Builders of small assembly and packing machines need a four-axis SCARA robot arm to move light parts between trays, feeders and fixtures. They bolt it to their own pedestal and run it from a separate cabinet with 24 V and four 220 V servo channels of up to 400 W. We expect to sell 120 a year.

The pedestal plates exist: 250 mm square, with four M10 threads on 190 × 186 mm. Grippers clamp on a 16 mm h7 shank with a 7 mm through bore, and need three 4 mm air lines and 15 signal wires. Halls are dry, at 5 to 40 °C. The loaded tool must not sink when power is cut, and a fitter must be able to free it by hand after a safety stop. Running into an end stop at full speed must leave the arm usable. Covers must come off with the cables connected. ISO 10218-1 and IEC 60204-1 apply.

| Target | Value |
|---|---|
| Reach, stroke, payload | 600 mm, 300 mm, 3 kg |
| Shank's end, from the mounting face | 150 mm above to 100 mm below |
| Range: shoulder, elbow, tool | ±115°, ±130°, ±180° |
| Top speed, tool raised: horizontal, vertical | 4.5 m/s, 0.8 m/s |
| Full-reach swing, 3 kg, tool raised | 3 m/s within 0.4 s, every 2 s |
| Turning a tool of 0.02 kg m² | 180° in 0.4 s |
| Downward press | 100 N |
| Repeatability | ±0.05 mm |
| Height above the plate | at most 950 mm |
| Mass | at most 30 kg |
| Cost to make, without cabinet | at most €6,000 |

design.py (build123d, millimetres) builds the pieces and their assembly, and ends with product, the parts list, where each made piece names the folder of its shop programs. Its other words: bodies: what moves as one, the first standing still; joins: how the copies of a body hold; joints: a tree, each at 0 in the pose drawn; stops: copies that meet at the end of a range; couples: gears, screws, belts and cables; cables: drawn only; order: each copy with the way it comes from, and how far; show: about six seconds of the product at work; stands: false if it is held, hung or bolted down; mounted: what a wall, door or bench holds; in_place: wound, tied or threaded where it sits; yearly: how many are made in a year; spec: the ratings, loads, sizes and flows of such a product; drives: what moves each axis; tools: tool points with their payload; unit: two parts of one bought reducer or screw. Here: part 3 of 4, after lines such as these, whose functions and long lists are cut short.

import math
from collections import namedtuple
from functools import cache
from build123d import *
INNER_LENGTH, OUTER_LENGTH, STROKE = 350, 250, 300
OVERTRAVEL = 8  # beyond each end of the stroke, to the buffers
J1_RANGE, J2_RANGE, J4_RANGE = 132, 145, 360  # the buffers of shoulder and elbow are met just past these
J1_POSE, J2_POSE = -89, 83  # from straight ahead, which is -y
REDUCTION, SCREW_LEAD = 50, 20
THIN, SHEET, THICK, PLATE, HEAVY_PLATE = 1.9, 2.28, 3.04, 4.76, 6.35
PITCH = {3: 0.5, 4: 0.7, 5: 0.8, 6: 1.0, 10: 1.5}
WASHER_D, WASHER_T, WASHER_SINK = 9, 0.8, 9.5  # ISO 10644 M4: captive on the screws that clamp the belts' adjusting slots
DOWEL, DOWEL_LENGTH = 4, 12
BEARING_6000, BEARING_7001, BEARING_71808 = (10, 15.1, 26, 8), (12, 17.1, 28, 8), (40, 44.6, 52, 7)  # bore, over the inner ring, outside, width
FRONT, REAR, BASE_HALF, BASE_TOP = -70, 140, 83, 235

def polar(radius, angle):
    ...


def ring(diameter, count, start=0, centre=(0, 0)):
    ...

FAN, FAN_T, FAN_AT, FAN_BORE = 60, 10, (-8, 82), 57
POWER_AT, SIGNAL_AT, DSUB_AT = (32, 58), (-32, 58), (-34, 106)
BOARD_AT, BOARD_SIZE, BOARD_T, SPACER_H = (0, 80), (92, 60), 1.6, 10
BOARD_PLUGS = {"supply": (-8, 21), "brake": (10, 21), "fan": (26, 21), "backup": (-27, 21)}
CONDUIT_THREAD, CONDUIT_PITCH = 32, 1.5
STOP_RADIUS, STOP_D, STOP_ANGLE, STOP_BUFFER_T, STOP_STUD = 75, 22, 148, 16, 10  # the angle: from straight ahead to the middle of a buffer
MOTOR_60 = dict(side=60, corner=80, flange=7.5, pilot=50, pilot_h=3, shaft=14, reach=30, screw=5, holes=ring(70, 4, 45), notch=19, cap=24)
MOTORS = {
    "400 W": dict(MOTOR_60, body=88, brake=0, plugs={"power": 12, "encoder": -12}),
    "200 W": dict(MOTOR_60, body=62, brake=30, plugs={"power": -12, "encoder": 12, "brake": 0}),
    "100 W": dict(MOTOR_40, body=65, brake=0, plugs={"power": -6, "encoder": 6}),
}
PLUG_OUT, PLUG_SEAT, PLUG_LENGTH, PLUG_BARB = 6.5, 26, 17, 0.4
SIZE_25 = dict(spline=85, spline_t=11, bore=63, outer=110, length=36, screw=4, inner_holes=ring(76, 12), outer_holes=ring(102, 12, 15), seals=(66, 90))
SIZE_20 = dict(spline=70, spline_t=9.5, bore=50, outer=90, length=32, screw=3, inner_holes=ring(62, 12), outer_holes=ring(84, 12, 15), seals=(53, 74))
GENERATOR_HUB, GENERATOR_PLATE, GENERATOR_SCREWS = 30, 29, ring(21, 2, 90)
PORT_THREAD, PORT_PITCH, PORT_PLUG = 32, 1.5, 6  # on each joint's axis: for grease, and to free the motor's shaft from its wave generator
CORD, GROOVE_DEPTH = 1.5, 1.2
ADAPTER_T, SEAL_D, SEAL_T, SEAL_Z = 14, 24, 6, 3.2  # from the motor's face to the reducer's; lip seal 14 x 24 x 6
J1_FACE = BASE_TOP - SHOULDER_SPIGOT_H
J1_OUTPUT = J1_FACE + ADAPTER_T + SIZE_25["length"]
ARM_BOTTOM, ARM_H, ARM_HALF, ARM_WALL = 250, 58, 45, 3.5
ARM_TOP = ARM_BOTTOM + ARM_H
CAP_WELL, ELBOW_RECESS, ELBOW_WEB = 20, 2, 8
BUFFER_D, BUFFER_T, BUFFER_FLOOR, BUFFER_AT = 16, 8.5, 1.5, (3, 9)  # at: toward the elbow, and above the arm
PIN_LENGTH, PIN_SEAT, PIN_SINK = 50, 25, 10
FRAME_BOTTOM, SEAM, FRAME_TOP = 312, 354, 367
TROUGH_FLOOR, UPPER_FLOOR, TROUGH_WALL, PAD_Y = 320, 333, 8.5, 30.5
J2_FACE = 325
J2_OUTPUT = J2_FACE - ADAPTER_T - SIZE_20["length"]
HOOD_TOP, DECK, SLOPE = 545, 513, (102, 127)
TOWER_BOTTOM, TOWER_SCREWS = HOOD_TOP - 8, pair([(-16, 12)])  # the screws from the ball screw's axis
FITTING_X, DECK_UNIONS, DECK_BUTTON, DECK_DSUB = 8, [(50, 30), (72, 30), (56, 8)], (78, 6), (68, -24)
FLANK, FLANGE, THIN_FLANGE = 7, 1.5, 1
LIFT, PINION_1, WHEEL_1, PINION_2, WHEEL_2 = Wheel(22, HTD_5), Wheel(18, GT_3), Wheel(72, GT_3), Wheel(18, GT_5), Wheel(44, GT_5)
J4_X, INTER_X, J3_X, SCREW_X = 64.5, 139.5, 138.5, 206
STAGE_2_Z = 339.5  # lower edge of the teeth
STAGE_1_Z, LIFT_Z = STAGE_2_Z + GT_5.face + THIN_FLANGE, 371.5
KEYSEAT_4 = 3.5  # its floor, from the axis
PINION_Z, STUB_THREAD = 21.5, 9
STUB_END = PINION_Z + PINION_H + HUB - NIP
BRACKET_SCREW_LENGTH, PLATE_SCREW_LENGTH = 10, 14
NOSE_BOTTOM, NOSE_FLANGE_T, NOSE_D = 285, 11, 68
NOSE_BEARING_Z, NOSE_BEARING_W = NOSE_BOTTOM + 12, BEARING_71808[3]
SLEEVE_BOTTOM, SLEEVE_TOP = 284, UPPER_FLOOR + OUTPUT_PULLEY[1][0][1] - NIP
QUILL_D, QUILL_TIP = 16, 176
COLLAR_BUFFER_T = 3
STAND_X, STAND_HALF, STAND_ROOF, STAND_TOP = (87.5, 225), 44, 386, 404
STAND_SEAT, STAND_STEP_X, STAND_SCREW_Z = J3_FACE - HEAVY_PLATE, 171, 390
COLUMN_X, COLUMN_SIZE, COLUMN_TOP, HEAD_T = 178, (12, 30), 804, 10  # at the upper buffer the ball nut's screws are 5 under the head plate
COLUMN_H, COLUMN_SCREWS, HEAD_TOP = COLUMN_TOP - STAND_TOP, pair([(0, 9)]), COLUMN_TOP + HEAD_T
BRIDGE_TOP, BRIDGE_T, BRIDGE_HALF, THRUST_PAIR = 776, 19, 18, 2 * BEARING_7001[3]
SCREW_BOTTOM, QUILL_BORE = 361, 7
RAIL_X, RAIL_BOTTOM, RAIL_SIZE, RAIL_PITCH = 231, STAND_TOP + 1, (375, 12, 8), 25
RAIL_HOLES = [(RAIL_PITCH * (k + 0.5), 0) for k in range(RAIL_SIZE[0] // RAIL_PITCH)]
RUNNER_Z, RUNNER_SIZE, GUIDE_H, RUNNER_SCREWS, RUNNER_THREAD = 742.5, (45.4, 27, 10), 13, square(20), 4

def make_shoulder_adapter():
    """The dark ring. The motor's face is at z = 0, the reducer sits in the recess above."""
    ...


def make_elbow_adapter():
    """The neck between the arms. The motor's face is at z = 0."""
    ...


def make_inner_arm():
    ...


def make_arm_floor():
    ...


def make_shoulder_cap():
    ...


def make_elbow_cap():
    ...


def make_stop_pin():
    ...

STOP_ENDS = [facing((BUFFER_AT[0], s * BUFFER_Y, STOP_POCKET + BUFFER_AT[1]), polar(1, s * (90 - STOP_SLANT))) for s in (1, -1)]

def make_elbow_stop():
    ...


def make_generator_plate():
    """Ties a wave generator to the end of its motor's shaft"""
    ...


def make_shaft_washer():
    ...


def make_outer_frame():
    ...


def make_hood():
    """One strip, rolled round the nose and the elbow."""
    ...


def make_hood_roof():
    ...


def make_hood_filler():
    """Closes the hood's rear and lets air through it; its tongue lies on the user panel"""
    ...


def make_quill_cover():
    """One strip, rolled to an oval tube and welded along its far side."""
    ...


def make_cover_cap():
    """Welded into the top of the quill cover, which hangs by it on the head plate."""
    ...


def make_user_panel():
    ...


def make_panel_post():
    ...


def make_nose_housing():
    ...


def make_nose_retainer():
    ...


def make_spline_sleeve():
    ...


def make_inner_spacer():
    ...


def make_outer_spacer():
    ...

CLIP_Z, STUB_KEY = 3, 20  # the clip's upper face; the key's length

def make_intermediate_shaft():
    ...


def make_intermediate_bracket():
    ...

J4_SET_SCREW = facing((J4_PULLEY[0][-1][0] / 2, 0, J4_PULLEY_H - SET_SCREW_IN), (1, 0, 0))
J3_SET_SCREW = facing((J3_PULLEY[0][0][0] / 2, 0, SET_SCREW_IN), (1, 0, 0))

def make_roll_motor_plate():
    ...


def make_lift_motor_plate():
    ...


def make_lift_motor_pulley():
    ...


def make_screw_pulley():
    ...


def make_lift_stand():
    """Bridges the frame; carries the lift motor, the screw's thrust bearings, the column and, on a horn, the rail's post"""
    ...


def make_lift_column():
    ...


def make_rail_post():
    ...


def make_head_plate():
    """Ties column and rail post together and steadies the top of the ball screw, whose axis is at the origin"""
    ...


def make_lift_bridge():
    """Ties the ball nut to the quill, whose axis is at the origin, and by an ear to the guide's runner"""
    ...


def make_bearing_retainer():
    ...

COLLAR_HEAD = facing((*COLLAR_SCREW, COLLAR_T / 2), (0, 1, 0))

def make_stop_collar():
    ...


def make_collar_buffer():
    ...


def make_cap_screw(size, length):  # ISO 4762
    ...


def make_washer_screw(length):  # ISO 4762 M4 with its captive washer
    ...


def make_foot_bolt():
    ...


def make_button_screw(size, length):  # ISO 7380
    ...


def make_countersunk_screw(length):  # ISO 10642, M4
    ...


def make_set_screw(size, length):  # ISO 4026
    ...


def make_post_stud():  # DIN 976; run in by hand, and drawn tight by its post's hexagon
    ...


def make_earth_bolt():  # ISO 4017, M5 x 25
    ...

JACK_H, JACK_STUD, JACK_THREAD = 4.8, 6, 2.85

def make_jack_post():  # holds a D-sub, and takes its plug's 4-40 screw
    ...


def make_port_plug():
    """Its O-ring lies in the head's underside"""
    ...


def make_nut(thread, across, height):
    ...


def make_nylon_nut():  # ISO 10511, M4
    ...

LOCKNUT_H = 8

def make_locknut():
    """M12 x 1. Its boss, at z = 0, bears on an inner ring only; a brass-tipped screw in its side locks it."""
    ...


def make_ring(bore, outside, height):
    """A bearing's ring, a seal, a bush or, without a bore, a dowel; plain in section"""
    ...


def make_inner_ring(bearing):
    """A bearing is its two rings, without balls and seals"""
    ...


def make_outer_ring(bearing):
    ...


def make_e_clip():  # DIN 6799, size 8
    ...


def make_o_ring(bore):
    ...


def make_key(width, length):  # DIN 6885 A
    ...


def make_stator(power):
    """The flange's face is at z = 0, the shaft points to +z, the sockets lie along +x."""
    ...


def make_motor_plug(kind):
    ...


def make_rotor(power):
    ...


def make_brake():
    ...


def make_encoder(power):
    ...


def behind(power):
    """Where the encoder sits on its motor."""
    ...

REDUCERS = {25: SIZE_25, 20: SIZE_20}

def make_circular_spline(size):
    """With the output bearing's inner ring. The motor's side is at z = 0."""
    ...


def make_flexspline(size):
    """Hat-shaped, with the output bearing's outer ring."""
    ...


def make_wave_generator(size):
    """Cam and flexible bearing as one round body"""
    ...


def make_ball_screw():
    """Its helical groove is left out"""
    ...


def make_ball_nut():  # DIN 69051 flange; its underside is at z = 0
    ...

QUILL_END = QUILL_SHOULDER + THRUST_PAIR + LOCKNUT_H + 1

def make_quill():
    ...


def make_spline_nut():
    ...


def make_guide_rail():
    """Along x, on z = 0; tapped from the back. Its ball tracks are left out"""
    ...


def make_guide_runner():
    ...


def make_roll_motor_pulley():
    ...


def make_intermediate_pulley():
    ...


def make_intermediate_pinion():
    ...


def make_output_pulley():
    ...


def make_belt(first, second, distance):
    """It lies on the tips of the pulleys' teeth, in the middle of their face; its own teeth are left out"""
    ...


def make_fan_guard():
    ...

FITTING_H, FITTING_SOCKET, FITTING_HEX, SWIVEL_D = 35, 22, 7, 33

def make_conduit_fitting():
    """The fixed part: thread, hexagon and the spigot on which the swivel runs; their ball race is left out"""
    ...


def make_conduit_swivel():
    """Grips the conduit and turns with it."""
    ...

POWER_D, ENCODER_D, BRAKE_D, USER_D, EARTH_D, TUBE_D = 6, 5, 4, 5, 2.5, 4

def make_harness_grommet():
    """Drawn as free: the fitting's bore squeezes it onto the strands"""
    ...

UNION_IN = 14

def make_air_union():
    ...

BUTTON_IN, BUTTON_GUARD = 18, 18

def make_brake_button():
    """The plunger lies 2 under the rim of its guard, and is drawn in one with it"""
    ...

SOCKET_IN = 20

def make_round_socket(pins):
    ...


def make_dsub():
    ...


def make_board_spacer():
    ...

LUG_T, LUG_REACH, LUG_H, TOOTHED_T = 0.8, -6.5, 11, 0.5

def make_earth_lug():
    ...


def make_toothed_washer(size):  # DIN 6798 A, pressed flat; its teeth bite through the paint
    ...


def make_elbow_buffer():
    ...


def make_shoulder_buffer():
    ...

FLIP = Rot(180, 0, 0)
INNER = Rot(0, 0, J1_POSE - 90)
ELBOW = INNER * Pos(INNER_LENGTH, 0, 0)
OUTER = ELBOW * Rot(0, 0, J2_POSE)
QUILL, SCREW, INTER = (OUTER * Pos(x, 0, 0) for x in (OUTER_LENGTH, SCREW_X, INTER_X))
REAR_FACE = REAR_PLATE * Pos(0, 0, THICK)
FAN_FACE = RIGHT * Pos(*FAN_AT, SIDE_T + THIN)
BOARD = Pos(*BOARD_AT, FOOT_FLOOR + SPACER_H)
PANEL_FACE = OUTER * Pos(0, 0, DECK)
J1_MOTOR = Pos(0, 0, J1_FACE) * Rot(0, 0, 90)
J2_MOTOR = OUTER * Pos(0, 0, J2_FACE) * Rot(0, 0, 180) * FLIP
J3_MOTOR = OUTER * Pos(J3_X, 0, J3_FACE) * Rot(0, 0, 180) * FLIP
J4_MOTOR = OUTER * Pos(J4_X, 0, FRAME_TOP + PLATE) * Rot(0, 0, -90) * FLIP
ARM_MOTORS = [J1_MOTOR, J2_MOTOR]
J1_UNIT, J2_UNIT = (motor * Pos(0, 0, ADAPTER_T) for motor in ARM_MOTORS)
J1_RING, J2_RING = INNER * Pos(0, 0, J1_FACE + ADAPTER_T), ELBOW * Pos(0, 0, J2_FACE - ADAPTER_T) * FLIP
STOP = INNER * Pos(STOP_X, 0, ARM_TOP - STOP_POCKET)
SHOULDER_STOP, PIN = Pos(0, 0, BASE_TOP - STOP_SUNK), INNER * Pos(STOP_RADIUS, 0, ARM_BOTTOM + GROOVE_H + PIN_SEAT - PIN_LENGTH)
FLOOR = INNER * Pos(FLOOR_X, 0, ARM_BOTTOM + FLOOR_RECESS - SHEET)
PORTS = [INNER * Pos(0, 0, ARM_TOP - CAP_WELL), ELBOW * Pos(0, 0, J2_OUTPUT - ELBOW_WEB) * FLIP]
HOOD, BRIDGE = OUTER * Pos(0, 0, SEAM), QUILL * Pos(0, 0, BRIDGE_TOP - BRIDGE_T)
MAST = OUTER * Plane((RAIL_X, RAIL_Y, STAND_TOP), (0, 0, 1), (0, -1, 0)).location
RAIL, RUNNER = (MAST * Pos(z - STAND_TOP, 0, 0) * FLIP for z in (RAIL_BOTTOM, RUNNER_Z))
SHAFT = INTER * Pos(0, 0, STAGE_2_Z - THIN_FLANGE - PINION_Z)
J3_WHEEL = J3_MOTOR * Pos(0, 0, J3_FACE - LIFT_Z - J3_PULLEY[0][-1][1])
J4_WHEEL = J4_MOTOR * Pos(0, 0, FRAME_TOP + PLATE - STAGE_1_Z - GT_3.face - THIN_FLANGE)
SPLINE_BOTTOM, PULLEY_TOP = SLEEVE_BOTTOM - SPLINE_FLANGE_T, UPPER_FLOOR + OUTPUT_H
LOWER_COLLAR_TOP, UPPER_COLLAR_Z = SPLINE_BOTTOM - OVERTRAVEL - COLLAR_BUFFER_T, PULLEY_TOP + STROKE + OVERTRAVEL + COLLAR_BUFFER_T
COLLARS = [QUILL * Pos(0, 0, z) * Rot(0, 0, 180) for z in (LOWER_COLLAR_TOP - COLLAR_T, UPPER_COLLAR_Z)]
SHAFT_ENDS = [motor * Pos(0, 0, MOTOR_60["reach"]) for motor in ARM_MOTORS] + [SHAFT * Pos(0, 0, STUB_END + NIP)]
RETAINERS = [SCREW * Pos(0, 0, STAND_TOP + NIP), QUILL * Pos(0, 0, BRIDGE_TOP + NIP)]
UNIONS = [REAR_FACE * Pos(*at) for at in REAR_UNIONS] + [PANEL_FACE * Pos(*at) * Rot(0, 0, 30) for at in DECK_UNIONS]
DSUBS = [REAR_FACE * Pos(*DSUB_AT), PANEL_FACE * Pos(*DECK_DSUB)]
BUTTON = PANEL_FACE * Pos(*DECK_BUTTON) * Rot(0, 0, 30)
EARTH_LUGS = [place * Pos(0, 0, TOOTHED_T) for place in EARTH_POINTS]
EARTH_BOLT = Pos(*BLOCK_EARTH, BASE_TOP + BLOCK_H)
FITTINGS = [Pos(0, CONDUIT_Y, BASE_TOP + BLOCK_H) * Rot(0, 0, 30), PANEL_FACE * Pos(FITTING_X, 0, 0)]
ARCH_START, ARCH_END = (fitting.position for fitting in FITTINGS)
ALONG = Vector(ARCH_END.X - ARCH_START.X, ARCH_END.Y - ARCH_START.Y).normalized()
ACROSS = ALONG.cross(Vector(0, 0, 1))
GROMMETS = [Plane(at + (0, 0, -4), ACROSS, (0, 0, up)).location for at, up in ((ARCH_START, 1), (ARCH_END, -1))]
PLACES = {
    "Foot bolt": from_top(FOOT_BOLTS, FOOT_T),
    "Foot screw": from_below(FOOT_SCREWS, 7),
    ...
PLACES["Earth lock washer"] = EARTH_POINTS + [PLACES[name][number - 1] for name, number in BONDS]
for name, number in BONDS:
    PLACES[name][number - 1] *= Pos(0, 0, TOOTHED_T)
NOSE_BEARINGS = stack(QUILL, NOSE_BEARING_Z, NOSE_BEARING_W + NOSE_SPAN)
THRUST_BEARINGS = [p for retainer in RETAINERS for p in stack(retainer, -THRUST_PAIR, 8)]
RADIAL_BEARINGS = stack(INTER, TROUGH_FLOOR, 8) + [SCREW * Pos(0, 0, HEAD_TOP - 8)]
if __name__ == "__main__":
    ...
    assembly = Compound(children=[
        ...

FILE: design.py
        FAN_FACE * Pos(0, 0, FAN_T) * make_fan_guard(),  # Fan guard-1
        REAR_FACE * Pos(*POWER_AT) * make_round_socket(24),  # Power socket-1
        REAR_FACE * Pos(*SIGNAL_AT) * make_round_socket(26),  # Signal socket-1
        *[p * make_dsub() for p in DSUBS],  # User socket
        *[p * make_air_union() for p in UNIONS],  # Air union
        *[p * Pos(0, 0, -t) * FLIP * make_nut(12, 14, 4) for p, t in zip(UNIONS, [THICK] * 3 + [SHEET] * 3)],  # Union nut
        BUTTON * make_brake_button(),  # Brake button-1
        BUTTON * Pos(0, 0, -SHEET) * FLIP * make_nut(12, 14, 4),  # Button nut-1
        *[p * make_conduit_fitting() for p in FITTINGS],  # Conduit fitting
        *[p * make_conduit_swivel() for p in FITTINGS],  # Conduit swivel
        FITTINGS[1] * Pos(0, 0, -SHEET) * FLIP * make_nut(CONDUIT_THREAD, 38, 6),  # Conduit locknut-1
        *[p * make_harness_grommet() for p in GROMMETS],  # Harness grommet
        EARTH_BOLT * make_toothed_washer(5),  # Earth bolt washer-1
        EARTH_BOLT * Pos(0, 0, TOOTHED_T) * make_earth_bolt(),  # Earth bolt-1
        *[p * make_shoulder_buffer() for p in PLACES["Shoulder buffer"]],  # Shoulder buffer
        *[p * make_board_spacer() for p in PLACES["Board spacer"]],  # Board spacer
        J1_MOTOR * make_shoulder_adapter(),  # Shoulder adapter-1
        J2_MOTOR * make_elbow_adapter(),  # Elbow adapter-1
        *[p * make_stator("400 W") for p in ARM_MOTORS],  # Arm motor stator
        *[p * make_rotor("400 W") for p in ARM_MOTORS],  # Arm motor rotor
        *[p * behind("400 W") * make_encoder("400 W") for p in ARM_MOTORS],  # Arm motor encoder
        *[p * Pos(0, 0, SEAL_Z) * make_ring(14, SEAL_D + 0.2, SEAL_T) for p in ARM_MOTORS],  # Shaft seal
        *[p * Pos(4, 0, 10) * make_key(5, 20) for p in (*ARM_MOTORS, J3_MOTOR)],  # Motor key
        *[p * make_generator_plate() for p in SHAFT_ENDS[:2]],  # Generator plate
        SHAFT_ENDS[2] * make_shaft_washer(),  # Shaft washer-1
        *[p * Pos(0, 0, SHEET) * make_cap_screw(5, 12) for p in SHAFT_ENDS[:2]],  # Shaft end screw
        SHAFT_ENDS[2] * Pos(0, 0, SHEET) * make_cap_screw(4, 10),  # Intermediate screw-1
        *[p * make_motor_plug("power") for p in PLACES["Motor plug"]],  # Motor plug
        *[p * make_motor_plug("encoder") for p in PLACES["Encoder plug"]],  # Encoder plug
        PLACES["Brake plug"][0] * make_motor_plug("brake"),  # Brake plug-1
        J1_UNIT * make_circular_spline(25),  # J1 circular spline-1
        J1_RING * make_flexspline(25),  # J1 flexspline-1
        J1_UNIT * make_wave_generator(25),  # J1 wave generator-1
        J1_UNIT * Pos(0, 0, GROOVE_DEPTH / 2) * make_o_ring(SIZE_25["seals"][0]),  # J1 input O-ring-1
        J1_RING * Pos(0, 0, SIZE_25["length"] - GROOVE_DEPTH / 2) * make_o_ring(SIZE_25["seals"][1]),  # J1 output O-ring-1
        J2_UNIT * make_circular_spline(20),  # J2 circular spline-1
        J2_RING * make_flexspline(20),  # J2 flexspline-1
        J2_UNIT * make_wave_generator(20),  # J2 wave generator-1
        J2_UNIT * Pos(0, 0, GROOVE_DEPTH / 2) * make_o_ring(SIZE_20["seals"][0]),  # J2 input O-ring-1
        J2_RING * Pos(0, 0, SIZE_20["length"] - GROOVE_DEPTH / 2) * make_o_ring(SIZE_20["seals"][1]),  # J2 output O-ring-1
        INNER * Pos(0, 0, ARM_BOTTOM) * make_inner_arm(),  # Inner arm-1
        INNER * Pos(0, 0, ARM_TOP - 2) * make_shoulder_cap(),  # Shoulder cap-1
        ELBOW * Pos(0, 0, ARM_BOTTOM + ELBOW_RECESS - THIN) * make_elbow_cap(),  # Elbow cap-1
        FLOOR * make_arm_floor(),  # Arm floor-1
        *[p * make_port_plug() for p in PORTS],  # Port plug
        PIN * make_stop_pin(),  # Stop pin-1
        PIN * Pos(0, 0, PIN_SINK) * FLIP * make_cap_screw(6, 50),  # Stop pin screw-1
        STOP * make_elbow_stop(),  # Elbow stop-1
        *[STOP * p * make_elbow_buffer() for p in STOP_ENDS],  # Elbow buffer
        *[STOP * p * Pos(0, 0, BUFFER_FLOOR) * make_button_screw(3, 6) for p in STOP_ENDS],  # Elbow buffer screw
        OUTER * Pos(0, 0, FRAME_BOTTOM) * make_outer_frame(),  # Outer frame-1
        HOOD * make_hood(),  # Hood-1
        HOOD * make_hood_roof(),  # Hood roof-1
        HOOD * make_hood_filler(),  # Hood filler-1
        OUTER * Pos(0, 0, TOWER_BOTTOM) * make_quill_cover(),  # Quill cover-1
        OUTER * Pos(0, 0, HEAD_TOP) * make_cover_cap(),  # Cover cap-1
        PANEL_FACE * Pos(0, 0, -SHEET) * make_user_panel(),  # User panel-1
        *[p * make_panel_post() for p in PLACES["Panel post"]],  # Panel post
        *[p * make_post_stud() for p in PLACES["Post stud"]],  # Post stud
        QUILL * Pos(0, 0, NOSE_BOTTOM) * make_nose_housing(),  # Nose housing-1
        QUILL * Pos(0, 0, UPPER_FLOOR) * make_nose_retainer(),  # Nose retainer-1
        *[p * make_inner_ring(BEARING_71808) for p in NOSE_BEARINGS],  # Nose bearing inner ring
        *[p * make_outer_ring(BEARING_71808) for p in NOSE_BEARINGS],  # Nose bearing outer ring
        QUILL * Pos(0, 0, NOSE_BEARING_Z + NOSE_BEARING_W) * make_inner_spacer(),  # Inner spacer-1
        QUILL * Pos(0, 0, NOSE_BEARING_Z + NOSE_BEARING_W) * make_outer_spacer(),  # Outer spacer-1
        QUILL * Pos(0, 0, SLEEVE_BOTTOM) * make_spline_sleeve(),  # Spline sleeve-1
        QUILL * Pos(0, 0, SPLINE_BOTTOM) * make_spline_nut(),  # Spline nut-1
        QUILL * Pos(0, 0, QUILL_TIP) * make_quill(),  # Quill-1
        *[p * make_stop_collar() for p in COLLARS],  # Stop collar
        *[p * COLLAR_HEAD * make_cap_screw(5, 16) for p in COLLARS],  # Collar screw
        *[QUILL * Pos(0, 0, z) * make_collar_buffer() for z in (LOWER_COLLAR_TOP, UPPER_COLLAR_Z - COLLAR_BUFFER_T)],  # Collar buffer
        QUILL * Pos(0, 0, UPPER_FLOOR) * make_output_pulley(),  # Output pulley-1
        INTER * Pos(0, 0, TROUGH_FLOOR) * make_intermediate_bracket(),  # Intermediate bracket-1
        SHAFT * make_intermediate_shaft(),  # Intermediate shaft-1
        SHAFT * Pos(KEYSEAT_4, 0, STUB_END - STUB_KEY) * make_key(4, STUB_KEY),  # Intermediate key-1
        SHAFT * Pos(0, 0, PINION_Z) * make_intermediate_pinion(),  # Intermediate pinion-1
        INTER * Pos(0, 0, STAGE_1_Z) * make_intermediate_pulley(),  # Intermediate pulley-1
        *[p * make_inner_ring(BEARING_6000) for p in RADIAL_BEARINGS],  # Radial bearing inner ring
        *[p * make_outer_ring(BEARING_6000) for p in RADIAL_BEARINGS],  # Radial bearing outer ring
        *[p * make_e_clip() for p in (SHAFT * Pos(0, 0, CLIP_Z - 1), SCREW * Pos(0, 0, HEAD_TOP))],  # E-clip
        OUTER * Pos(J4_X, 0, FRAME_TOP) * make_roll_motor_plate(),  # Roll motor plate-1
        J4_MOTOR * make_stator("100 W"),  # Roll motor stator-1
        J4_MOTOR * make_rotor("100 W"),  # Roll motor rotor-1
        J4_MOTOR * behind("100 W") * make_encoder("100 W"),  # Roll motor encoder-1
        J4_WHEEL * make_roll_motor_pulley(),  # Roll motor pulley-1
        J4_WHEEL * J4_SET_SCREW * Pos(0, 0, -0.5) * make_set_screw(4, 4),  # Roll set screw-1
        OUTER * Pos(J4_X, 0, STAGE_1_Z) * make_belt(PINION_1, WHEEL_1, INTER_X - J4_X),  # First roll belt-1
        INTER * Pos(0, 0, STAGE_2_Z) * make_belt(PINION_2, WHEEL_2, OUTER_LENGTH - INTER_X),  # Second roll belt-1
        OUTER * Pos(0, 0, FRAME_TOP) * make_lift_stand(),  # Lift stand-1
        OUTER * Pos(COLUMN_X + COLUMN_SIZE[0] / 2, 0, STAND_TOP) * Rot(0, -90, 0) * make_lift_column(),  # Lift column-1
        SCREW * Pos(0, 0, COLUMN_TOP) * make_head_plate(),  # Head plate-1
        BRIDGE * make_lift_bridge(),  # Lift bridge-1
        MAST * make_rail_post(),  # Rail post-1
        RAIL * make_guide_rail(),  # Guide rail-1
        RUNNER * make_guide_runner(),  # Guide runner-1
        *[p * make_bearing_retainer() for p in RETAINERS],  # Bearing retainer
        *[p * make_inner_ring(BEARING_7001) for p in THRUST_BEARINGS],  # Thrust bearing inner ring
        *[p * make_outer_ring(BEARING_7001) for p in THRUST_BEARINGS],  # Thrust bearing outer ring
        SCREW * Pos(0, 0, SCREW_BOTTOM) * make_ball_screw(),  # Ball screw-1
        SCREW * Pos(0, 0, BRIDGE_TOP) * make_ball_nut(),  # Ball nut-1
        SCREW * Pos(0, 0, LIFT_Z - FLANGE) * make_screw_pulley(),  # Screw pulley-1
        SCREW * Pos(KEYSEAT_4, 0, LIFT_Z + 1) * make_key(4, 10),  # Screw key-1
        *[p * make_locknut() for p in (SCREW * Pos(0, 0, LIFT_Z - FLANGE) * FLIP, RETAINERS[1])],  # Locknut
        OUTER * Pos(J3_X, 0, STAND_SEAT) * make_lift_motor_plate(),  # Lift motor plate-1
        J3_MOTOR * make_stator("200 W"),  # Lift motor stator-1
        J3_MOTOR * make_rotor("200 W"),  # Lift motor rotor-1
        J3_MOTOR * Pos(0, 0, -MOTORS["200 W"]["body"]) * make_brake(),  # Lift motor brake-1
        J3_MOTOR * behind("200 W") * make_encoder("200 W"),  # Lift motor encoder-1
        J3_WHEEL * make_lift_motor_pulley(),  # Lift motor pulley-1
        J3_WHEEL * J3_SET_SCREW * make_set_screw(4, 5),  # Lift set screw-1
        OUTER * Pos(J3_X, 0, LIFT_Z) * make_belt(LIFT, LIFT, SCREW_X - J3_X),  # Lift belt-1
        *[p * make_ring(0, DOWEL, DOWEL_LENGTH) for p in PLACES["Wall dowel"]],  # Wall dowel
        *[p * make_ring(0, DOWEL, DOWEL_LENGTH) for p in PLACES["Lift dowel"]],  # Lift dowel
        *[p * make_foot_bolt() for p in PLACES["Foot bolt"]],  # Foot bolt
        *[p * make_cap_screw(6, 20) for p in PLACES["Foot screw"]],  # Foot screw
        *[p * make_cap_screw(5, 20) for p in PLACES["Top screw"]],  # Top screw
        *[p * make_cap_screw(4, 16) for p in PLACES["Corner screw"]],  # Corner screw
        *[p * make_button_screw(4, 10) for p in PLACES["Panel screw"]],  # Panel screw
        *[p * make_button_screw(4, 10) for p in PLACES["Rear screw"]],  # Rear screw
        *[p * make_button_screw(3, 6) for p in PLACES["Socket screw"]],  # Socket screw
        *[p * make_jack_post() for p in PLACES["D-sub screw"]],  # D-sub screw
        *[p * make_nut(3, 5.5, 2.4) for p in PLACES["D-sub nut"]],  # D-sub nut
        *[p * make_button_screw(4, 20) for p in PLACES["Fan screw"]],  # Fan screw
        *[p * make_nylon_nut() for p in PLACES["Fan nut"]],  # Fan nut
        *[p * make_button_screw(3, 6) for p in PLACES["Board screw"]],  # Board screw
        *[p * make_toothed_washer(4) for p in PLACES["Earth lock washer"]],  # Earth lock washer
        *[p * make_earth_lug() for p in EARTH_LUGS],  # Earth lug
        *[p * make_button_screw(4, 6) for p in PLACES["Earth screw"]],  # Earth screw
        *[p * make_cap_screw(5, 20) for p in PLACES["Block screw"]],  # Block screw
        *[p * make_cap_screw(10, 30) for p in PLACES["Buffer screw"]],  # Buffer screw
        *[p * make_cap_screw(5, 16) for p in PLACES["Shoulder adapter screw"]],  # Shoulder adapter screw
        *[p * make_cap_screw(4, 30) for p in PLACES["J1 spline screw"]],  # J1 spline screw
        *[p * make_cap_screw(4, 20) for p in PLACES["J1 output screw"]],  # J1 output screw
        *[p * make_cap_screw(3, 25) for p in PLACES["J2 spline screw"]],  # J2 spline screw
        *[p * make_cap_screw(3, 16) for p in PLACES["J2 output screw"]],  # J2 output screw
        *[p * make_cap_screw(5, 16) for p in PLACES["Arm motor screw"]],  # Arm motor screw
        *[p * make_cap_screw(3, 8) for p in PLACES["Generator screw"]],  # Generator screw
        *[p * make_countersunk_screw(10) for p in PLACES["Cap screw"]],  # Cap screw
        *[p * make_button_screw(4, 10) for p in PLACES["Floor screw"]],  # Floor screw
        *[p * make_button_screw(3, 8) for p in PLACES["Elbow cap screw"]],  # Elbow cap screw
        *[p * make_cap_screw(5, 25) for p in PLACES["Elbow stop screw"]],  # Elbow stop screw
        *[p * make_cap_screw(5, 16) for p in PLACES["Neck screw"]],  # Neck screw
        *[p * make_cap_screw(4, 20) for p in PLACES["Nose screw"]],  # Nose screw
        *[p * make_button_screw(3, 8) for p in PLACES["Nose retainer screw"]],  # Nose retainer screw
        *[p * make_cap_screw(4, 8) for p in PLACES["Spline nut screw"]],  # Spline nut screw
        *[p * make_cap_screw(4, 12) for p in PLACES["Output pulley screw"]],  # Output pulley screw
        *[p * make_washer_screw(BRACKET_SCREW_LENGTH) for p in PLACES["Bracket screw"]],  # Bracket screw
        *[p * make_washer_screw(PLATE_SCREW_LENGTH) for p in PLACES["Motor plate screw"]],  # Motor plate screw
        *[p * make_cap_screw(4, 10) for p in PLACES["J4 motor screw"]],  # J4 motor screw

        *[p * make_cap_screw(5, 14) for p in PLACES["J3 motor screw"]],  # J3 motor screw
        *[p * make_cap_screw(5, 35) for p in PLACES["Stand screw"]],  # Stand screw
        *[p * make_cap_screw(5, 20) for p in PLACES["Column screw"]],  # Column screw
        *[p * make_cap_screw(5, 20) for p in PLACES["Post foot screw"]],  # Post foot screw
        *[p * make_countersunk_screw(16) for p in PLACES["Post end screw"]],  # Post end screw
        *[p * make_countersunk_screw(10) for p in PLACES["Rail screw"]],  # Rail screw
        *[p * make_cap_screw(3, 8) for p in PLACES["Runner screw"]],  # Runner screw
        *[p * make_cap_screw(3, 8) for p in PLACES["Retainer screw"]],  # Retainer screw
        *[p * make_cap_screw(5, 20) for p in PLACES["Ball nut screw"]],  # Ball nut screw
        *[p * make_button_screw(4, 10) for p in PLACES["User panel screw"]],  # User panel screw
        *[p * make_button_screw(4, 8) for p in PLACES["Hood screw"]],  # Hood screw
        *[p * make_button_screw(4, 8) for p in PLACES["Filler screw"]],  # Filler screw
        *[p * make_button_screw(4, 10) for p in PLACES["Cover screw"]],  # Cover screw
    ])


# ======== The product
def each(name, first=1, last=None):
    return [f"{name}-{k}" for k in range(first, (last or len(PLACES[name])) + 1)]


def one(*names):
    return [name if name[-1].isdigit() else name + "-1" for name in names]


def point(frame, *at):
    return [round(v, 3) for v in (frame * Pos(*at)).position]


def heading(frame, *way):
    return [round(v, 4) for v in ((frame * Pos(*way)).position - frame.position).normalized()]


def made(name, material, finish, **more):
    return {name: {"folder": name.lower().replace(" ", "_"), "material": material, "finish": finish, **more}}


def bought(what, finish, material, grams, **more):
    return {"bought": what, "finish": finish, "material": material, "grams": grams, **more}


def thread(male, size, start, end, at=(0, 0), pitch=None):
    return {"male": male, "d": size, "pitch": pitch or PITCH[size], "from": [*at, start], "to": [*at, end]}


def put(copies, way=(0, 0, 1), travel=40):
    return {"put": one(*([copies] if isinstance(copies, str) else copies)) if copies[0] != "@" else [copies], "from": list(way), "travel": travel}


def bearing(kind, number):
    return [f"{kind} bearing {part} ring-{number}" for part in ("inner", "outer")]


def motor(name, number=1):
    return [f"{name} motor {part}-{number}" for part in ("stator", "rotor", "encoder") + ("brake",) * (name == "Lift")]


def earthing(number):
    return [f"Earth {part}-{number}" for part in ("lock washer", "lug", "screw")]


def plugs(number):
    return [f"{kind} plug-{number}" for kind in ("Motor", "Encoder")]


def reducer(axis):
    return one(f"{axis} circular spline", f"{axis} flexspline", f"{axis} wave generator")


def hinge(name, carrier, body, frame, z, **more):
    return {"name": name, "type": "hinge", "on": carrier, "moves": body, "at": point(frame, 0, 0, z), "axis": [0, 0, 1], **more}


ALU, ALU_SHEET, MILD, FREE = "aluminium 6061-T6", "aluminium 5052-H32", "mild steel S235", "free-cutting steel 11SMnPb30"
WHITE, BLACK, BARE, ZINC, DARK = "#f4f4f1 paint", "#1c1c20 anodised aluminium", "aluminium", "zinc steel", "blackened steel"
ARM_MOTOR = "AC servo motor 60 mm, 400 W, 220 V, 1.27 N m, 3000 rpm, with 17-bit absolute encoder"
LIFT_MOTOR = "AC servo motor 60 mm, 200 W, 220 V, 0.64 N m, 3000 rpm, with 24 V brake and 17-bit absolute encoder"
ROLL_MOTOR = "AC servo motor 40 mm, 100 W, 220 V, 0.32 N m, 3000 rpm, with 17-bit absolute encoder"
J1_REDUCER, J2_REDUCER = (f"strain wave reducer size {size}, {REDUCTION}:1, {series} hat type with sealed crossed roller bearing" for size, series in zip(REDUCERS, ("high-torque", "standard")))
BALL_SCREW, BALL_SPLINE = f"ball screw 16 x {SCREW_LEAD} with flanged nut and machined ends", "ball spline 16, hollow, outside ground to h7, with sealed flanged nut and machined ends"
FAN_UNIT, GUIDE = "fan 60 x 60 x 10, 24 V 2 W, with 400 mm leads", f"miniature linear guide size 12, long runner with light preload, rail {RAIL_SIZE[0]} tapped M4"
SWIVEL = "ball-bearing swivel fitting for 34.5 mm corrugated conduit, M32 x 1.5"
# Each pair is sold ground for its preload, and is mounted back to back.
NOSE_PAIR = "angular contact ball bearing 71808, 40 x 52 x 7, sealed, matched DB pair with light preload"
THRUST_SET = "angular contact ball bearing 7001, 12 x 28 x 8, matched DB pair with light preload"
SHAFT_THREAD = [thread(False, 5, MOTOR_60["reach"], MOTOR_60["reach"] - 12)]
STANDARD = {
    "ISO4762 M3x8": ["Retainer screw", "Generator screw", "Runner screw"], "ISO4762 M3x16": ["J2 output screw"], "ISO4762 M3x25": ["J2 spline screw"],
    "ISO4762 M4x8": ["Spline nut screw"], "ISO4762 M4x10": ["J4 motor screw", "Intermediate screw"], "ISO4762 M4x12": ["Output pulley screw"],
    "ISO4762 M4x16": ["Corner screw"], "ISO4762 M4x20": ["J1 output screw", "Nose screw"], "ISO4762 M4x30": ["J1 spline screw"],
    "ISO4762 M5x12": ["Shaft end screw"], "ISO4762 M5x14": ["J3 motor screw"], "ISO4762 M5x16": ["Shoulder adapter screw", "Arm motor screw", "Neck screw", "Collar screw"],
    "ISO4762 M5x20": ["Top screw", "Column screw", "Post foot screw", "Ball nut screw", "Block screw"], "ISO4762 M5x25": ["Elbow stop screw"], "ISO4762 M5x35": ["Stand screw"],
    "ISO4762 M6x20": ["Foot screw"], "ISO4762 M6x50": ["Stop pin screw"], "ISO4762 M10x30": ["Buffer screw"],
    "ISO7380 M3x6": ["Board screw", "Socket screw", "Elbow buffer screw"], "ISO7380 M3x8": ["Elbow cap screw", "Nose retainer screw"], "ISO7380 M4x6": ["Earth screw"],
    "ISO7380 M4x8": ["Hood screw", "Filler screw"], "ISO7380 M4x10": ["Panel screw", "Rear screw", "User panel screw", "Floor screw", "Cover screw"], "ISO7380 M4x20": ["Fan screw"],
    "ISO10642 M4x10": ["Cap screw", "Rail screw"], "ISO10642 M4x16": ["Post end screw"],
    "ISO4026 M4x4": ["Roll set screw"], "ISO4026 M4x5": ["Lift set screw"], "ROD M4x16": ["Post stud"], "ISO4017 M5x25": ["Earth bolt"],
    "ISO10511 M4": ["Fan nut"], "ISO4032 M3": ["D-sub nut"], "ISO2338 4x12": ["Wall dowel", "Lift dowel"], "DIN6799 8": ["E-clip"],
    "BEARING 6000": ["Radial bearing inner ring", "Radial bearing outer ring"],
    **{f"ORING {bore}x{CORD}": [f"{axis} {side} O-ring"] for axis, unit in (("J1", SIZE_25), ("J2", SIZE_20)) for side, bore in zip(("input", "output"), unit["seals"])},
}
SCREW_FINISH = {**dict.fromkeys(("Block screw", "Hood screw", "Fan screw", "Cap screw", "Elbow stop screw", "Elbow buffer screw", "Collar screw", "Spline nut screw"), DARK),
                **dict.fromkeys(("Panel screw", "Rear screw", "Top screw", "User panel screw", "Filler screw", "Cover screw"), "stainless steel"), "Earth bolt": "brass"}

# The harness. Each strand keeps its lane (across, inward) in the conduit, which arches from the base to the elbow.
WORLD = Pos(0, 0, 0)
ABOVE, BELOW, NEAR_SIDE, FAR_SIDE, REARWARD = (0, 0, 1), (0, 0, -1), heading(OUTER, 0, 1, 0), heading(OUTER, 0, -1, 0), heading(OUTER, -1, 0, 0)
SPAN = (ARCH_END - ARCH_START).dot(ALONG)
ARCH = [  # body, distance toward the elbow, height, slope in degrees
    ("base", 0, ARCH_START.Z + FITTING_H, 90), ("base", -21, 485, 90), ("inner arm", 183, 733, 0), ("outer arm", SPAN, ARCH_END.Z + FITTING_H, -90)]


def arch(lane=(0, 0), stations=ARCH):
    ways = []
    for body, distance, z, slope in stations:
        run, rise = polar(1, slope)
        at = Vector(ARCH_START.X, ARCH_START.Y, z) + ALONG * (distance + lane[1] * rise) + ACROSS * lane[0] - Vector(0, 0, lane[1] * run)
        ways.append([body, [round(v, 2) for v in at], [round(v, 4) for v in ALONG * run + Vector(0, 0, rise)]])
    return ways


def way(body, frame, at, direction):
    return [body, point(frame, *at), heading(frame, *direction)]


def turned_round(ways):
    return [[body, at, [-v for v in direction]] for body, at, direction in ways[::-1]]


def from_rear(at, depth, across=0, up=0):
    return [way("base", REAR_FACE, (at[0] + across, at[1] + up, -depth), BELOW)]


def from_board(plug, across=0):
    return [way("base", BOARD * Pos(*BOARD_PLUGS[plug]), (across, 0, BOARD_T), ABOVE)]


def to_plug(name, number):
    return [way("base" if number == 1 and name != "Brake plug" else "outer arm", PLACES[name][number - 1], (0, 0, -PLUG_LENGTH), ABOVE)]


def to_lug(number):
    return [way("outer arm" if number == 2 else "base", EARTH_LUGS[number - 1], (LUG_REACH, 0, LUG_H), BELOW)]


def to_button(side):
    return [way("outer arm", PANEL_FACE * Pos(*DECK_BUTTON), (side * (BRAKE_D + 1) / 2, 0, -BUTTON_IN), ABOVE)]


def in_base(at, direction=ABOVE):
    return [way("base", WORLD, at, direction)]


def in_hood(at, direction):
    return [way("outer arm", OUTER, at, direction)]


def through_conduit(lane):
    return arch(lane, [("base", 0, BASE_TOP - 12, 90), *ARCH, ("outer arm", SPAN, DECK - 12, -90)])


def cable(diameter, colour, ways):
    return {"d": diameter, "finish": colour + " plastic", "through": ways}


def pose(j1, j2, **more):
    """A move of the show. Both swivels keep to the plane of the conduit's arch."""
    span = (Rot(0, 0, j1) * FITTINGS[1]).position - ARCH_START
    turn = round(math.degrees(math.atan2(ALONG.cross(span).Z, ALONG.dot(span))))
    return {"J1": j1, "J2": j2, "base swivel": turn, "arm swivel": turn - j1 - j2, **more}


POWER = [from_rear(POWER_AT, SOCKET_IN, *at) for at in ring(16, 7, 90)]
SIGNAL = [from_rear(SIGNAL_AT, SOCKET_IN, *at) for at in ring(14, 5, 90)]
MOTOR_WAYS = [  # from the conduit's mouth toward the plugs of J2, J3 and J4: power, then encoder
    (in_hood((-36.5, 12, 435), BELOW), in_hood((-36.5, -12, 435), BELOW)),
    (in_hood((58, -10, 472), (1, 0, 0)), in_hood((58, 10, 472), (1, 0, 0))),
    (in_hood((38, -19, 470), (2, -1, -1)) + in_hood((70, -26.5, 428), BELOW), in_hood((34, -19, 464), (2, -1, -2)) + in_hood((58, -26.5, 424), BELOW)),
]
CONDUIT_ENDS = [(f"{end} swivel", distance, at.Z + FITTING_H - FITTING_SOCKET + 1, slope) for end, distance, at, slope in (("base", 0, ARCH_START, 90), ("arm", SPAN, ARCH_END, -90))]
STATORS = one("Arm motor stator-1", "Arm motor stator-2", "Lift motor stator", "Roll motor stator")

product = {
    "name": "Four-axis SCARA robot arm, 600 mm reach, 300 mm stroke",
    "yearly": 120,
    "pieces": {
        **made("Foot plate", ALU, WHITE), **made("Front wall", ALU, WHITE), **made("Right wall", ALU, WHITE), **made("Left wall", ALU, WHITE),
        **made("Base top", ALU, WHITE), **made("Conduit block", ALU, WHITE), **made("Shoulder stop", ALU, WHITE),
        **made("Fan panel", ALU_SHEET, WHITE), **made("Vent panel", ALU_SHEET, WHITE), **made("Connector plate", ALU_SHEET, WHITE),
        **made("Battery board", "FR4", "green plastic"),
        **made("Shoulder adapter", ALU, BLACK), **made("Elbow adapter", ALU, WHITE), **made("Generator plate", MILD, ZINC), **made("Shaft washer", MILD, ZINC),
        **made("Inner arm", ALU, WHITE), **made("Shoulder cap", ALU, WHITE), **made("Elbow cap", ALU_SHEET, WHITE),
        **made("Arm floor", ALU_SHEET, WHITE), **made("Stop pin", "alloy steel 42CrMo4", ZINC), **made("Elbow stop", ALU, WHITE),
        **made("Outer frame", ALU, WHITE),
        **made("Hood", ALU_SHEET, WHITE), **made("Hood roof", ALU_SHEET, WHITE), **made("Hood filler", ALU_SHEET, WHITE),
        **made("Quill cover", ALU_SHEET, WHITE), **made("Cover cap", ALU, WHITE), **made("User panel", "stainless steel 304", "stainless steel"),
        **made("Panel post", ALU, BARE),
        **made("Nose housing", ALU, BLACK), **made("Nose retainer", MILD, ZINC), **made("Spline sleeve", "steel C45", DARK),
        **made("Inner spacer", "steel C45", DARK), **made("Outer spacer", "steel C45", DARK),
        **made("Intermediate bracket", ALU, BARE), **made("Intermediate shaft", "steel C45", DARK), **made("Roll motor plate", MILD, ZINC),
        **made("Lift stand", ALU, BARE), **made("Lift column", ALU, BARE), **made("Rail post", ALU, BARE), **made("Head plate", ALU, BARE), **made("Lift bridge", ALU, BARE),
        **made("Bearing retainer", MILD, ZINC), **made("Screw pulley", ALU, BARE), **made("Lift motor plate", MILD, ZINC), **made("Lift motor pulley", ALU, BARE),
        **made("Stop collar", FREE, DARK), **made("Collar buffer", "rubber NBR", "black rubber"),
        "Arm motor stator": bought(ARM_MOTOR, "#26262a paint", "steel", 860),
        "Arm motor rotor": bought(ARM_MOTOR, "steel", "steel", 280, threads=SHAFT_THREAD),
        "Arm motor encoder": bought(ARM_MOTOR, "#b02020 plastic", "PC", 60),
        "Lift motor stator": bought(LIFT_MOTOR, "#26262a paint", "steel", 580),
        "Lift motor rotor": bought(LIFT_MOTOR, "steel", "steel", 220, threads=SHAFT_THREAD),
        "Lift motor brake": bought(LIFT_MOTOR, "#55555a paint", "steel", 400),
        "Lift motor encoder": bought(LIFT_MOTOR, "#b02020 plastic", "PC", 60),
        "Roll motor stator": bought(ROLL_MOTOR, "#26262a paint", "steel", 330),
        "Roll motor rotor": bought(ROLL_MOTOR, "steel", "steel", 100),
        "Roll motor encoder": bought(ROLL_MOTOR, "#b02020 plastic", "PC", 40),
        "Motor plug": bought("keyed servo motor plug, 4 poles, 250 V 9 A", "white plastic", "PA6", 3),
        "Encoder plug": bought("keyed round encoder plug, 7 poles, shielded", "black plastic", "PA6", 3),
        "Brake plug": bought("keyed brake plug, 2 poles, 24 V", "#c8a020 plastic", "PA6", 2),
        **{name: entry for axis, what, u, grams in (("J1", J1_REDUCER, SIZE_25, (560, 560, 190)), ("J2", J2_REDUCER, SIZE_20, (340, 350, 120))) for name, entry in {
            f"{axis} circular spline": bought(what, "steel", "steel", grams[0], threads=[thread(False, u["screw"], u["spline_t"], u["spline_t"] + 12, at) for at in u["inner_holes"]]),
            f"{axis} flexspline": bought(what, "steel", "steel", grams[1], threads=[thread(False, u["screw"], u["length"], u["length"] - 12, at) for at in u["outer_holes"]]),
            f"{axis} wave generator": bought(what, "steel", "steel", grams[2], threads=[thread(False, 3, MOTOR_60["reach"] - ADAPTER_T, MOTOR_60["reach"] - ADAPTER_T - 8, at) for at in GENERATOR_SCREWS])}.items()},
        "Shaft seal": bought("radial shaft seal 14 x 24 x 6, NBR", "black rubber", "rubber NBR", 4),
        "Port plug": bought("blanking plug M32 x 1.5 with O-ring", "black plastic", "PA6", 10, threads=[thread(True, PORT_THREAD, 0, -PORT_PLUG, pitch=PORT_PITCH)]),
        "Motor key": bought("parallel key DIN 6885 A 5 x 5 x 20", "steel", "steel", 4),
        "Screw key": bought("parallel key DIN 6885 A 4 x 4 x 10", "steel", "steel", 1),
        "Intermediate key": bought("parallel key DIN 6885 A 4 x 4 x 20", "steel", "steel", 2.4),
        "Ball screw": bought(BALL_SCREW, "steel", "steel", 600, threads=[thread(True, 12, 0, LOCKNUT_H + 2.5, pitch=1)]),
        "Ball nut": bought(BALL_SCREW, "steel", "steel", 230),
        "Quill": bought(BALL_SPLINE, DARK, "steel", 720, threads=[thread(True, 12, QUILL_END - LOCKNUT_H - 2.5, QUILL_END, pitch=1)]),
        "Locknut": bought("bearing locknut RN12, M12 x 1, with locking screw", DARK, "steel", 13, threads=[thread(False, 12, 0, LOCKNUT_H, pitch=1)]),
        "Spline nut": bought(BALL_SPLINE, DARK, "steel", 260),
        "Guide rail": bought(GUIDE, "steel", "steel", 245, threads=[thread(False, 4, 0, RAIL_SIZE[2], at) for at in RAIL_HOLES]),
        "Guide runner": bought(GUIDE, "steel", "steel", 54, threads=[thread(False, 3, GUIDE_H, GUIDE_H - RUNNER_THREAD, at) for at in RUNNER_SCREWS]),
        "Nose bearing inner ring": bought(NOSE_PAIR, "steel", "steel", 13),
        "Nose bearing outer ring": bought(NOSE_PAIR, "steel", "steel", 20),
        "Thrust bearing inner ring": bought(THRUST_SET, "steel", "steel", 7),
        "Thrust bearing outer ring": bought(THRUST_SET, "steel", "steel", 15),
        "Roll motor pulley": bought("timing pulley 18-3GT for a 9 mm belt, flanged, bore 8, tapped hub", BARE, ALU, 8,
                                    threads=[{"male": False, "d": 4, "pitch": PITCH[4], "from": point(J4_SET_SCREW, 0, 0, 0), "to": point(J4_SET_SCREW, 0, 0, -4.5)}]),
        "Intermediate pulley": bought("timing pulley 72-3GT for a 9 mm belt, bore 12 with keyway", BARE, ALU, 80),
        "Intermediate pinion": bought("timing pulley 18-5GT for a 12 mm belt, flanged, bore 12 with keyway", BARE, ALU, 18),
        "Output pulley": bought("timing pulley 44-5GT for a 12 mm belt, with hub, stepped bore and four counterbored holes", BARE, ALU, 115),
        "First roll belt": bought("timing belt 294-3GT-9", "black rubber", "rubber CR", 7),
        "Second roll belt": bought("timing belt 380-5GT-12", "black rubber", "rubber CR", 18),
        "Lift belt": bought("timing belt HTD 245-5M-10", "black rubber", "rubber CR", 9),
        "Fan frame": bought(FAN_UNIT, "black plastic", "PBT-GF30", 20),
        "Fan impeller": bought(FAN_UNIT, "#3a3a40 plastic", "PBT-GF30", 8),
        "Fan guard": bought("wire guard for a 60 mm fan", "black paint", "steel", 9),
        "Power socket": bought("keyed circular flange socket, 24 poles, 400 V 10 A", "nickel", "zinc", 55),
        "Signal socket": bought("keyed circular flange socket, 26 poles, shielded", "nickel", "zinc", 55),
        "User socket": bought("D-sub socket, 15 poles", "nickel", "steel", 9),
        "D-sub screw": bought("D-sub jack post, 4-40 inside, stud M3 x 6", "nickel", "brass", 1,
                              threads=[thread(True, 3, 0, -JACK_STUD), thread(False, JACK_THREAD, JACK_H, JACK_H - 4, pitch=0.635)]),
        "Brake button": bought("momentary push button with guard, M12 x 1, 24 V 2 A", "#2a2c36 plastic", "PA6", 7, threads=[thread(True, 12, 0, -UNION_IN, pitch=1)]),
        "Button nut": bought("locknut M12 x 1 for a push button", "nickel", "brass", 2, threads=[thread(False, 12, 0, 4, pitch=1)]),
        "Air union": bought("push-in bulkhead union for 4 mm tube, M12 x 1", "#2a2c36 plastic", "brass", 14, threads=[thread(True, 12, 0, -UNION_IN, pitch=1)]),
        "Union nut": bought("locknut M12 x 1 for a bulkhead union", "nickel", "brass", 2, threads=[thread(False, 12, 0, 4, pitch=1)]),
        "Conduit fitting": bought(SWIVEL, "black plastic", "PA6", 25, threads=[thread(True, CONDUIT_THREAD, 0, -12, pitch=CONDUIT_PITCH)]),
        "Conduit swivel": bought(SWIVEL, "black plastic", "PA6", 20),
        "Harness grommet": bought("slit multi-hole grommet for an M32 fitting, as strain relief", "black rubber", "rubber NBR", 5),
        "Conduit locknut": bought("locknut M32 x 1.5", "black plastic", "PA6", 4, threads=[thread(False, CONDUIT_THREAD, 0, 6, pitch=CONDUIT_PITCH)]),
        "Board spacer": bought("hexagon spacer M3 x 10, male and female", "brass", "brass", 2, threads=[thread(True, 3, 0, -4.5), thread(False, 3, SPACER_H, SPACER_H - 7)]),
        "Earth lug": bought("crimp ring lug M4, bent 90 degrees, for 1.5 mm2", "nickel", "copper", 1),
        "Earth lock washer": bought("toothed lock washer DIN 6798 A 4.3", ZINC, "steel", 0.12),
        "Earth bolt washer": bought("toothed lock washer DIN 6798 A 5.3", ZINC, "steel", 0.2),
        **{name: bought(f"cap screw M4 x {length} with captive washer, ISO 10644", ZINC, "steel", grams, threads=[thread(True, 4, 0, WASHER_T - length)])
           for name, length, grams in (("Bracket screw", BRACKET_SCREW_LENGTH, 2.1), ("Motor plate screw", PLATE_SCREW_LENGTH, 2.4))},
        "Foot bolt": bought("cap screw M10, into the table", DARK, "steel", 28),
        "Shoulder buffer": bought("urethane stop buffer 22 x 16, 95 Shore A, with M6 stud", "#e6e6de plastic", "TPU", 13, threads=[thread(True, 6, 0, -STOP_STUD)]),
        "Elbow buffer": bought("counterbored urethane bumper 16 x 8.5, 95 Shore A, with moulded-in steel washer", "#d8d890 plastic", "TPU", 2),
        **{name: {"bought": what, **({"finish": SCREW_FINISH[name]} if name in SCREW_FINISH else {})} for what, names in STANDARD.items() for name in names},
    },
    "bodies": {
        "base": ["Foot plate-1"],
        "fan": ["Fan impeller-1"],
        "base swivel": ["Conduit swivel-1"],
        "arm swivel": ["Conduit swivel-2"],
        "J1 rotor": one("Arm motor rotor-1", "J1 wave generator", "Motor key-1", "Generator plate-1", "Shaft end screw-1") + each("Generator screw", 1, 2),
        "inner arm": one("Inner arm", "J1 flexspline", "J1 output O-ring", "J2 flexspline", "J2 output O-ring", "Shoulder cap", "Elbow cap", "Arm floor", "Stop pin", "Stop pin screw", "Elbow stop")
        + each("Elbow buffer", 1, 2) + each("Elbow buffer screw", 1, 2) + each("Port plug", 1, 2)
        + [copy for name in ("J1 output screw", "J2 output screw", "Cap screw", "Floor screw", "Elbow cap screw", "Elbow stop screw") for copy in each(name)],
        "outer arm": one("Outer frame", "Elbow adapter", "J2 circular spline", "J2 input O-ring", "Shaft seal-2", "Arm motor stator-2", "Arm motor encoder-2", "Hood", "Quill cover",
                         "Hood roof", "Hood filler", "Cover cap", "Brake button", "Button nut", "Brake plug", "Rail post", "Guide rail",
                         "User panel", "User socket-2", "Conduit fitting-2", "Conduit locknut", "Harness grommet-2", *earthing(2), "Nose housing", "Nose retainer", "Outer spacer", "Intermediate bracket",
                         "Roll motor plate", "Roll motor stator", "Roll motor encoder", "First roll belt", "Second roll belt", "Lift stand", "Lift column", "Head plate",
                         "Bearing retainer-1", "Lift motor plate", "Lift motor stator", "Lift motor brake", "Lift motor encoder", "Lift belt")
        + each("Air union", 4, 6) + each("Union nut", 4, 6) + each("D-sub screw", 3) + each("Arm motor screw", 5) + each("Motor plug", 2) + each("Encoder plug", 2) + each("Retainer screw", 1, 4)
        + each("Earth lock washer", 7) + each("Nose bearing outer ring", 1, 2) + each("Thrust bearing outer ring", 1, 2) + each("Radial bearing outer ring", 1, 3)
        + [copy for name in ("J2 spline screw", "Neck screw", "Nose screw", "Nose retainer screw", "Bracket screw", "Motor plate screw", "J4 motor screw", "J3 motor screw", "Stand screw",
                             "Lift dowel", "Column screw", "Post foot screw", "Post end screw", "Rail screw", "Panel post", "Post stud", "D-sub nut", "User panel screw",
                             "Hood screw", "Filler screw", "Cover screw") for copy in each(name)],
        "J2 rotor": one("Arm motor rotor-2", "J2 wave generator", "Motor key-2", "Generator plate-2", "Shaft end screw-2") + each("Generator screw", 3),
        "carriage": one("Lift bridge", "Ball nut", "Guide runner", "Bearing retainer-2") + each("Ball nut screw") + each("Runner screw") + each("Retainer screw", 5)
        + each("Thrust bearing outer ring", 3, 4),
        "quill": one("Quill", "Locknut-2") + [copy for name in ("Stop collar", "Collar screw", "Collar buffer") for copy in each(name, 1, 2)] + each("Thrust bearing inner ring", 3, 4),
        "ball screw": one("Ball screw", "Screw pulley", "Screw key", "Locknut-1", "E-clip-2", "Radial bearing inner ring-3") + each("Thrust bearing inner ring", 1, 2),
        "J3 rotor": one("Lift motor rotor", "Lift motor pulley", "Motor key-3", "Lift set screw"),
        "sleeve": one("Spline sleeve", "Spline nut", "Inner spacer", "Output pulley") + each("Nose bearing inner ring", 1, 2) + each("Spline nut screw") + each("Output pulley screw"),
        "intermediate": one("Intermediate shaft", "Intermediate pinion", "Intermediate pulley", "Intermediate key", "Shaft washer", "Intermediate screw", "E-clip-1")
        + each("Radial bearing inner ring", 1, 2),
        "J4 rotor": one("Roll motor rotor", "Roll motor pulley", "Roll set screw"),
    },
    # Every screw, stud and set screw goes in with medium thread locker, except those of covers, panels, earth lugs and the earth bolt.
    # Threads, seats and the faces on which the base's plates meet are masked for painting, so that the earth runs through all of them.
    "joins": [
        # The dowels are m6 in H7, a light drive fit; what keeps them is that both their holes are blind
        *[[f"Wall dowel-{k + 1}", wall, "press"] for k, wall in enumerate(one("Right wall", "Left wall") * 2)],
        *[[f"Lift dowel-{k + 1}", piece, "press"] for k, piece in enumerate(one("Outer frame", "Outer frame", "Lift column", "Lift column", "Rail post"))],
        ["Shaft seal-1", "Shoulder adapter-1", "press"], ["Shaft seal-2", "Elbow adapter-1", "press"],
        *[[plug, stator, "snap"] for name in ("Motor plug", "Encoder plug") for plug, stator in zip(each(name), STATORS)], ["Brake plug-1", "Lift motor stator-1", "snap"],
        # TIG seams along the outside corners, ground smooth before painting
        ["Hood roof-1", "Hood-1", "weld"], ["Cover cap-1", "Quill cover-1", "weld"],
        *[[f"Harness grommet-{k}", f"Conduit fitting-{k}", "press"] for k in (1, 2)],
        ["Stop collar-1", "Quill-1", "clamp"], ["Stop collar-2", "Quill-1", "clamp"],
        ["Collar buffer-1", "Stop collar-1", "glue"], ["Collar buffer-2", "Stop collar-2", "glue"],
    ],
    "joints": [
        hinge("J1", "base", "inner arm", WORLD, J1_OUTPUT - 14, range=[-J1_RANGE - J1_POSE, J1_RANGE - J1_POSE]),
        hinge("J2", "inner arm", "outer arm", ELBOW, J2_OUTPUT + 13, range=[-J2_RANGE - J2_POSE, J2_RANGE - J2_POSE]),
        # From buffer to buffer; the controller uses STROKE of it. Its lower part lies under the foot, so the arm stands on a pedestal or at a table's edge.
        {"name": "J3", "type": "slide", "on": "outer arm", "moves": "carriage", "at": point(SCREW, 0, 0, BRIDGE_TOP), "axis": [0, 0, 1], "range": [-STROKE - OVERTRAVEL, OVERTRAVEL]},
        hinge("J4", "carriage", "quill", QUILL, BRIDGE_TOP - 8, range=[-J4_RANGE, J4_RANGE]),
        hinge("J1 rotor", "base", "J1 rotor", WORLD, J1_FACE),
        hinge("J2 rotor", "outer arm", "J2 rotor", ELBOW, J2_FACE),
        hinge("ball screw", "outer arm", "ball screw", SCREW, STAND_TOP - 8),
        hinge("J3 rotor", "outer arm", "J3 rotor", J3_MOTOR, 0),
        hinge("sleeve", "outer arm", "sleeve", QUILL, FRAME_BOTTOM),
        hinge("intermediate", "outer arm", "intermediate", INTER, TROUGH_FLOOR + 8),
        hinge("J4 rotor", "outer arm", "J4 rotor", J4_MOTOR, 0),
        hinge("base swivel", "base", "base swivel", FITTINGS[0], FITTING_HEX + 3),
        hinge("arm swivel", "outer arm", "arm swivel", FITTINGS[1], FITTING_HEX + 3),
        {"name": "fan", "type": "hinge", "on": "base", "moves": "fan", "at": point(FAN_FACE, 0, 0, 4), "axis": [1, 0, 0]},
    ],
    "stops": [
        {"joint": "J3", "at": OVERTRAVEL, "between": one("Collar buffer-1", "Spline nut")},
        {"joint": "J3", "at": -STROKE - OVERTRAVEL, "between": one("Collar buffer-2", "Output pulley")},
    ],
    "couples": [
        {"follows": "J1 rotor", "drive": "J1", "ratio": -REDUCTION, "between": one("J1 wave generator", "J1 flexspline"), "unit": True},
        {"follows": "J2 rotor", "drive": "J2", "ratio": REDUCTION, "between": one("J2 wave generator", "J2 flexspline"), "unit": True},
        {"follows": "ball screw", "drive": "J3", "ratio": -360 / SCREW_LEAD, "between": one("Ball screw", "Ball nut"), "unit": True},
        {"follows": "J3 rotor", "drive": "ball screw", "between": one("Lift motor pulley", "Screw pulley"), "belt": "Lift belt-1"},
        # No gearing: the spline nut turns the quill through its ball tracks and lets it slide
        {"follows": "sleeve", "drive": "J4", "ratio": 1, "between": one("Spline nut", "Quill"), "unit": True},
        {"follows": "intermediate", "drive": "sleeve", "between": one("Intermediate pinion", "Output pulley"), "belt": "Second roll belt-1"},
        {"follows": "J4 rotor", "drive": "intermediate", "between": one("Roll motor pulley", "Intermediate pulley"), "belt": "First roll belt-1"},
    ],
    "drives": [  # J1: motor x 50 x 0.7, its peak the reducer's limit; J2: the reducer's limits; J3 and J4: the motors through screw and belts at 0.85 and 0.92
        {"joint": "J1", "by": motor("Arm", 1)[:2], "rated": 44, "peak": 127, "speed": 300},  # the speed is a limit set in its drive
        {"joint": "J2", "by": motor("Arm", 2)[:2], "rated": 25, "peak": 56, "speed": 540},
        {"joint": "J3", "by": motor("Lift")[:2], "rated": 170, "peak": 510, "speed": 1100, "brake": True},
        {"joint": "J4", "by": motor("Roll")[:2], "rated": 2.9, "peak": 8.6, "speed": 2000},
    ],
    # The speeds hold with the quill drawn up; the controller lowers those of J1 and J2 with stroke and payload, to half at full stroke with 3 kg.
    "tools": [{"on": "Quill-1", "at": point(QUILL, 0, 0, QUILL_TIP), "payload_kg": 3}],
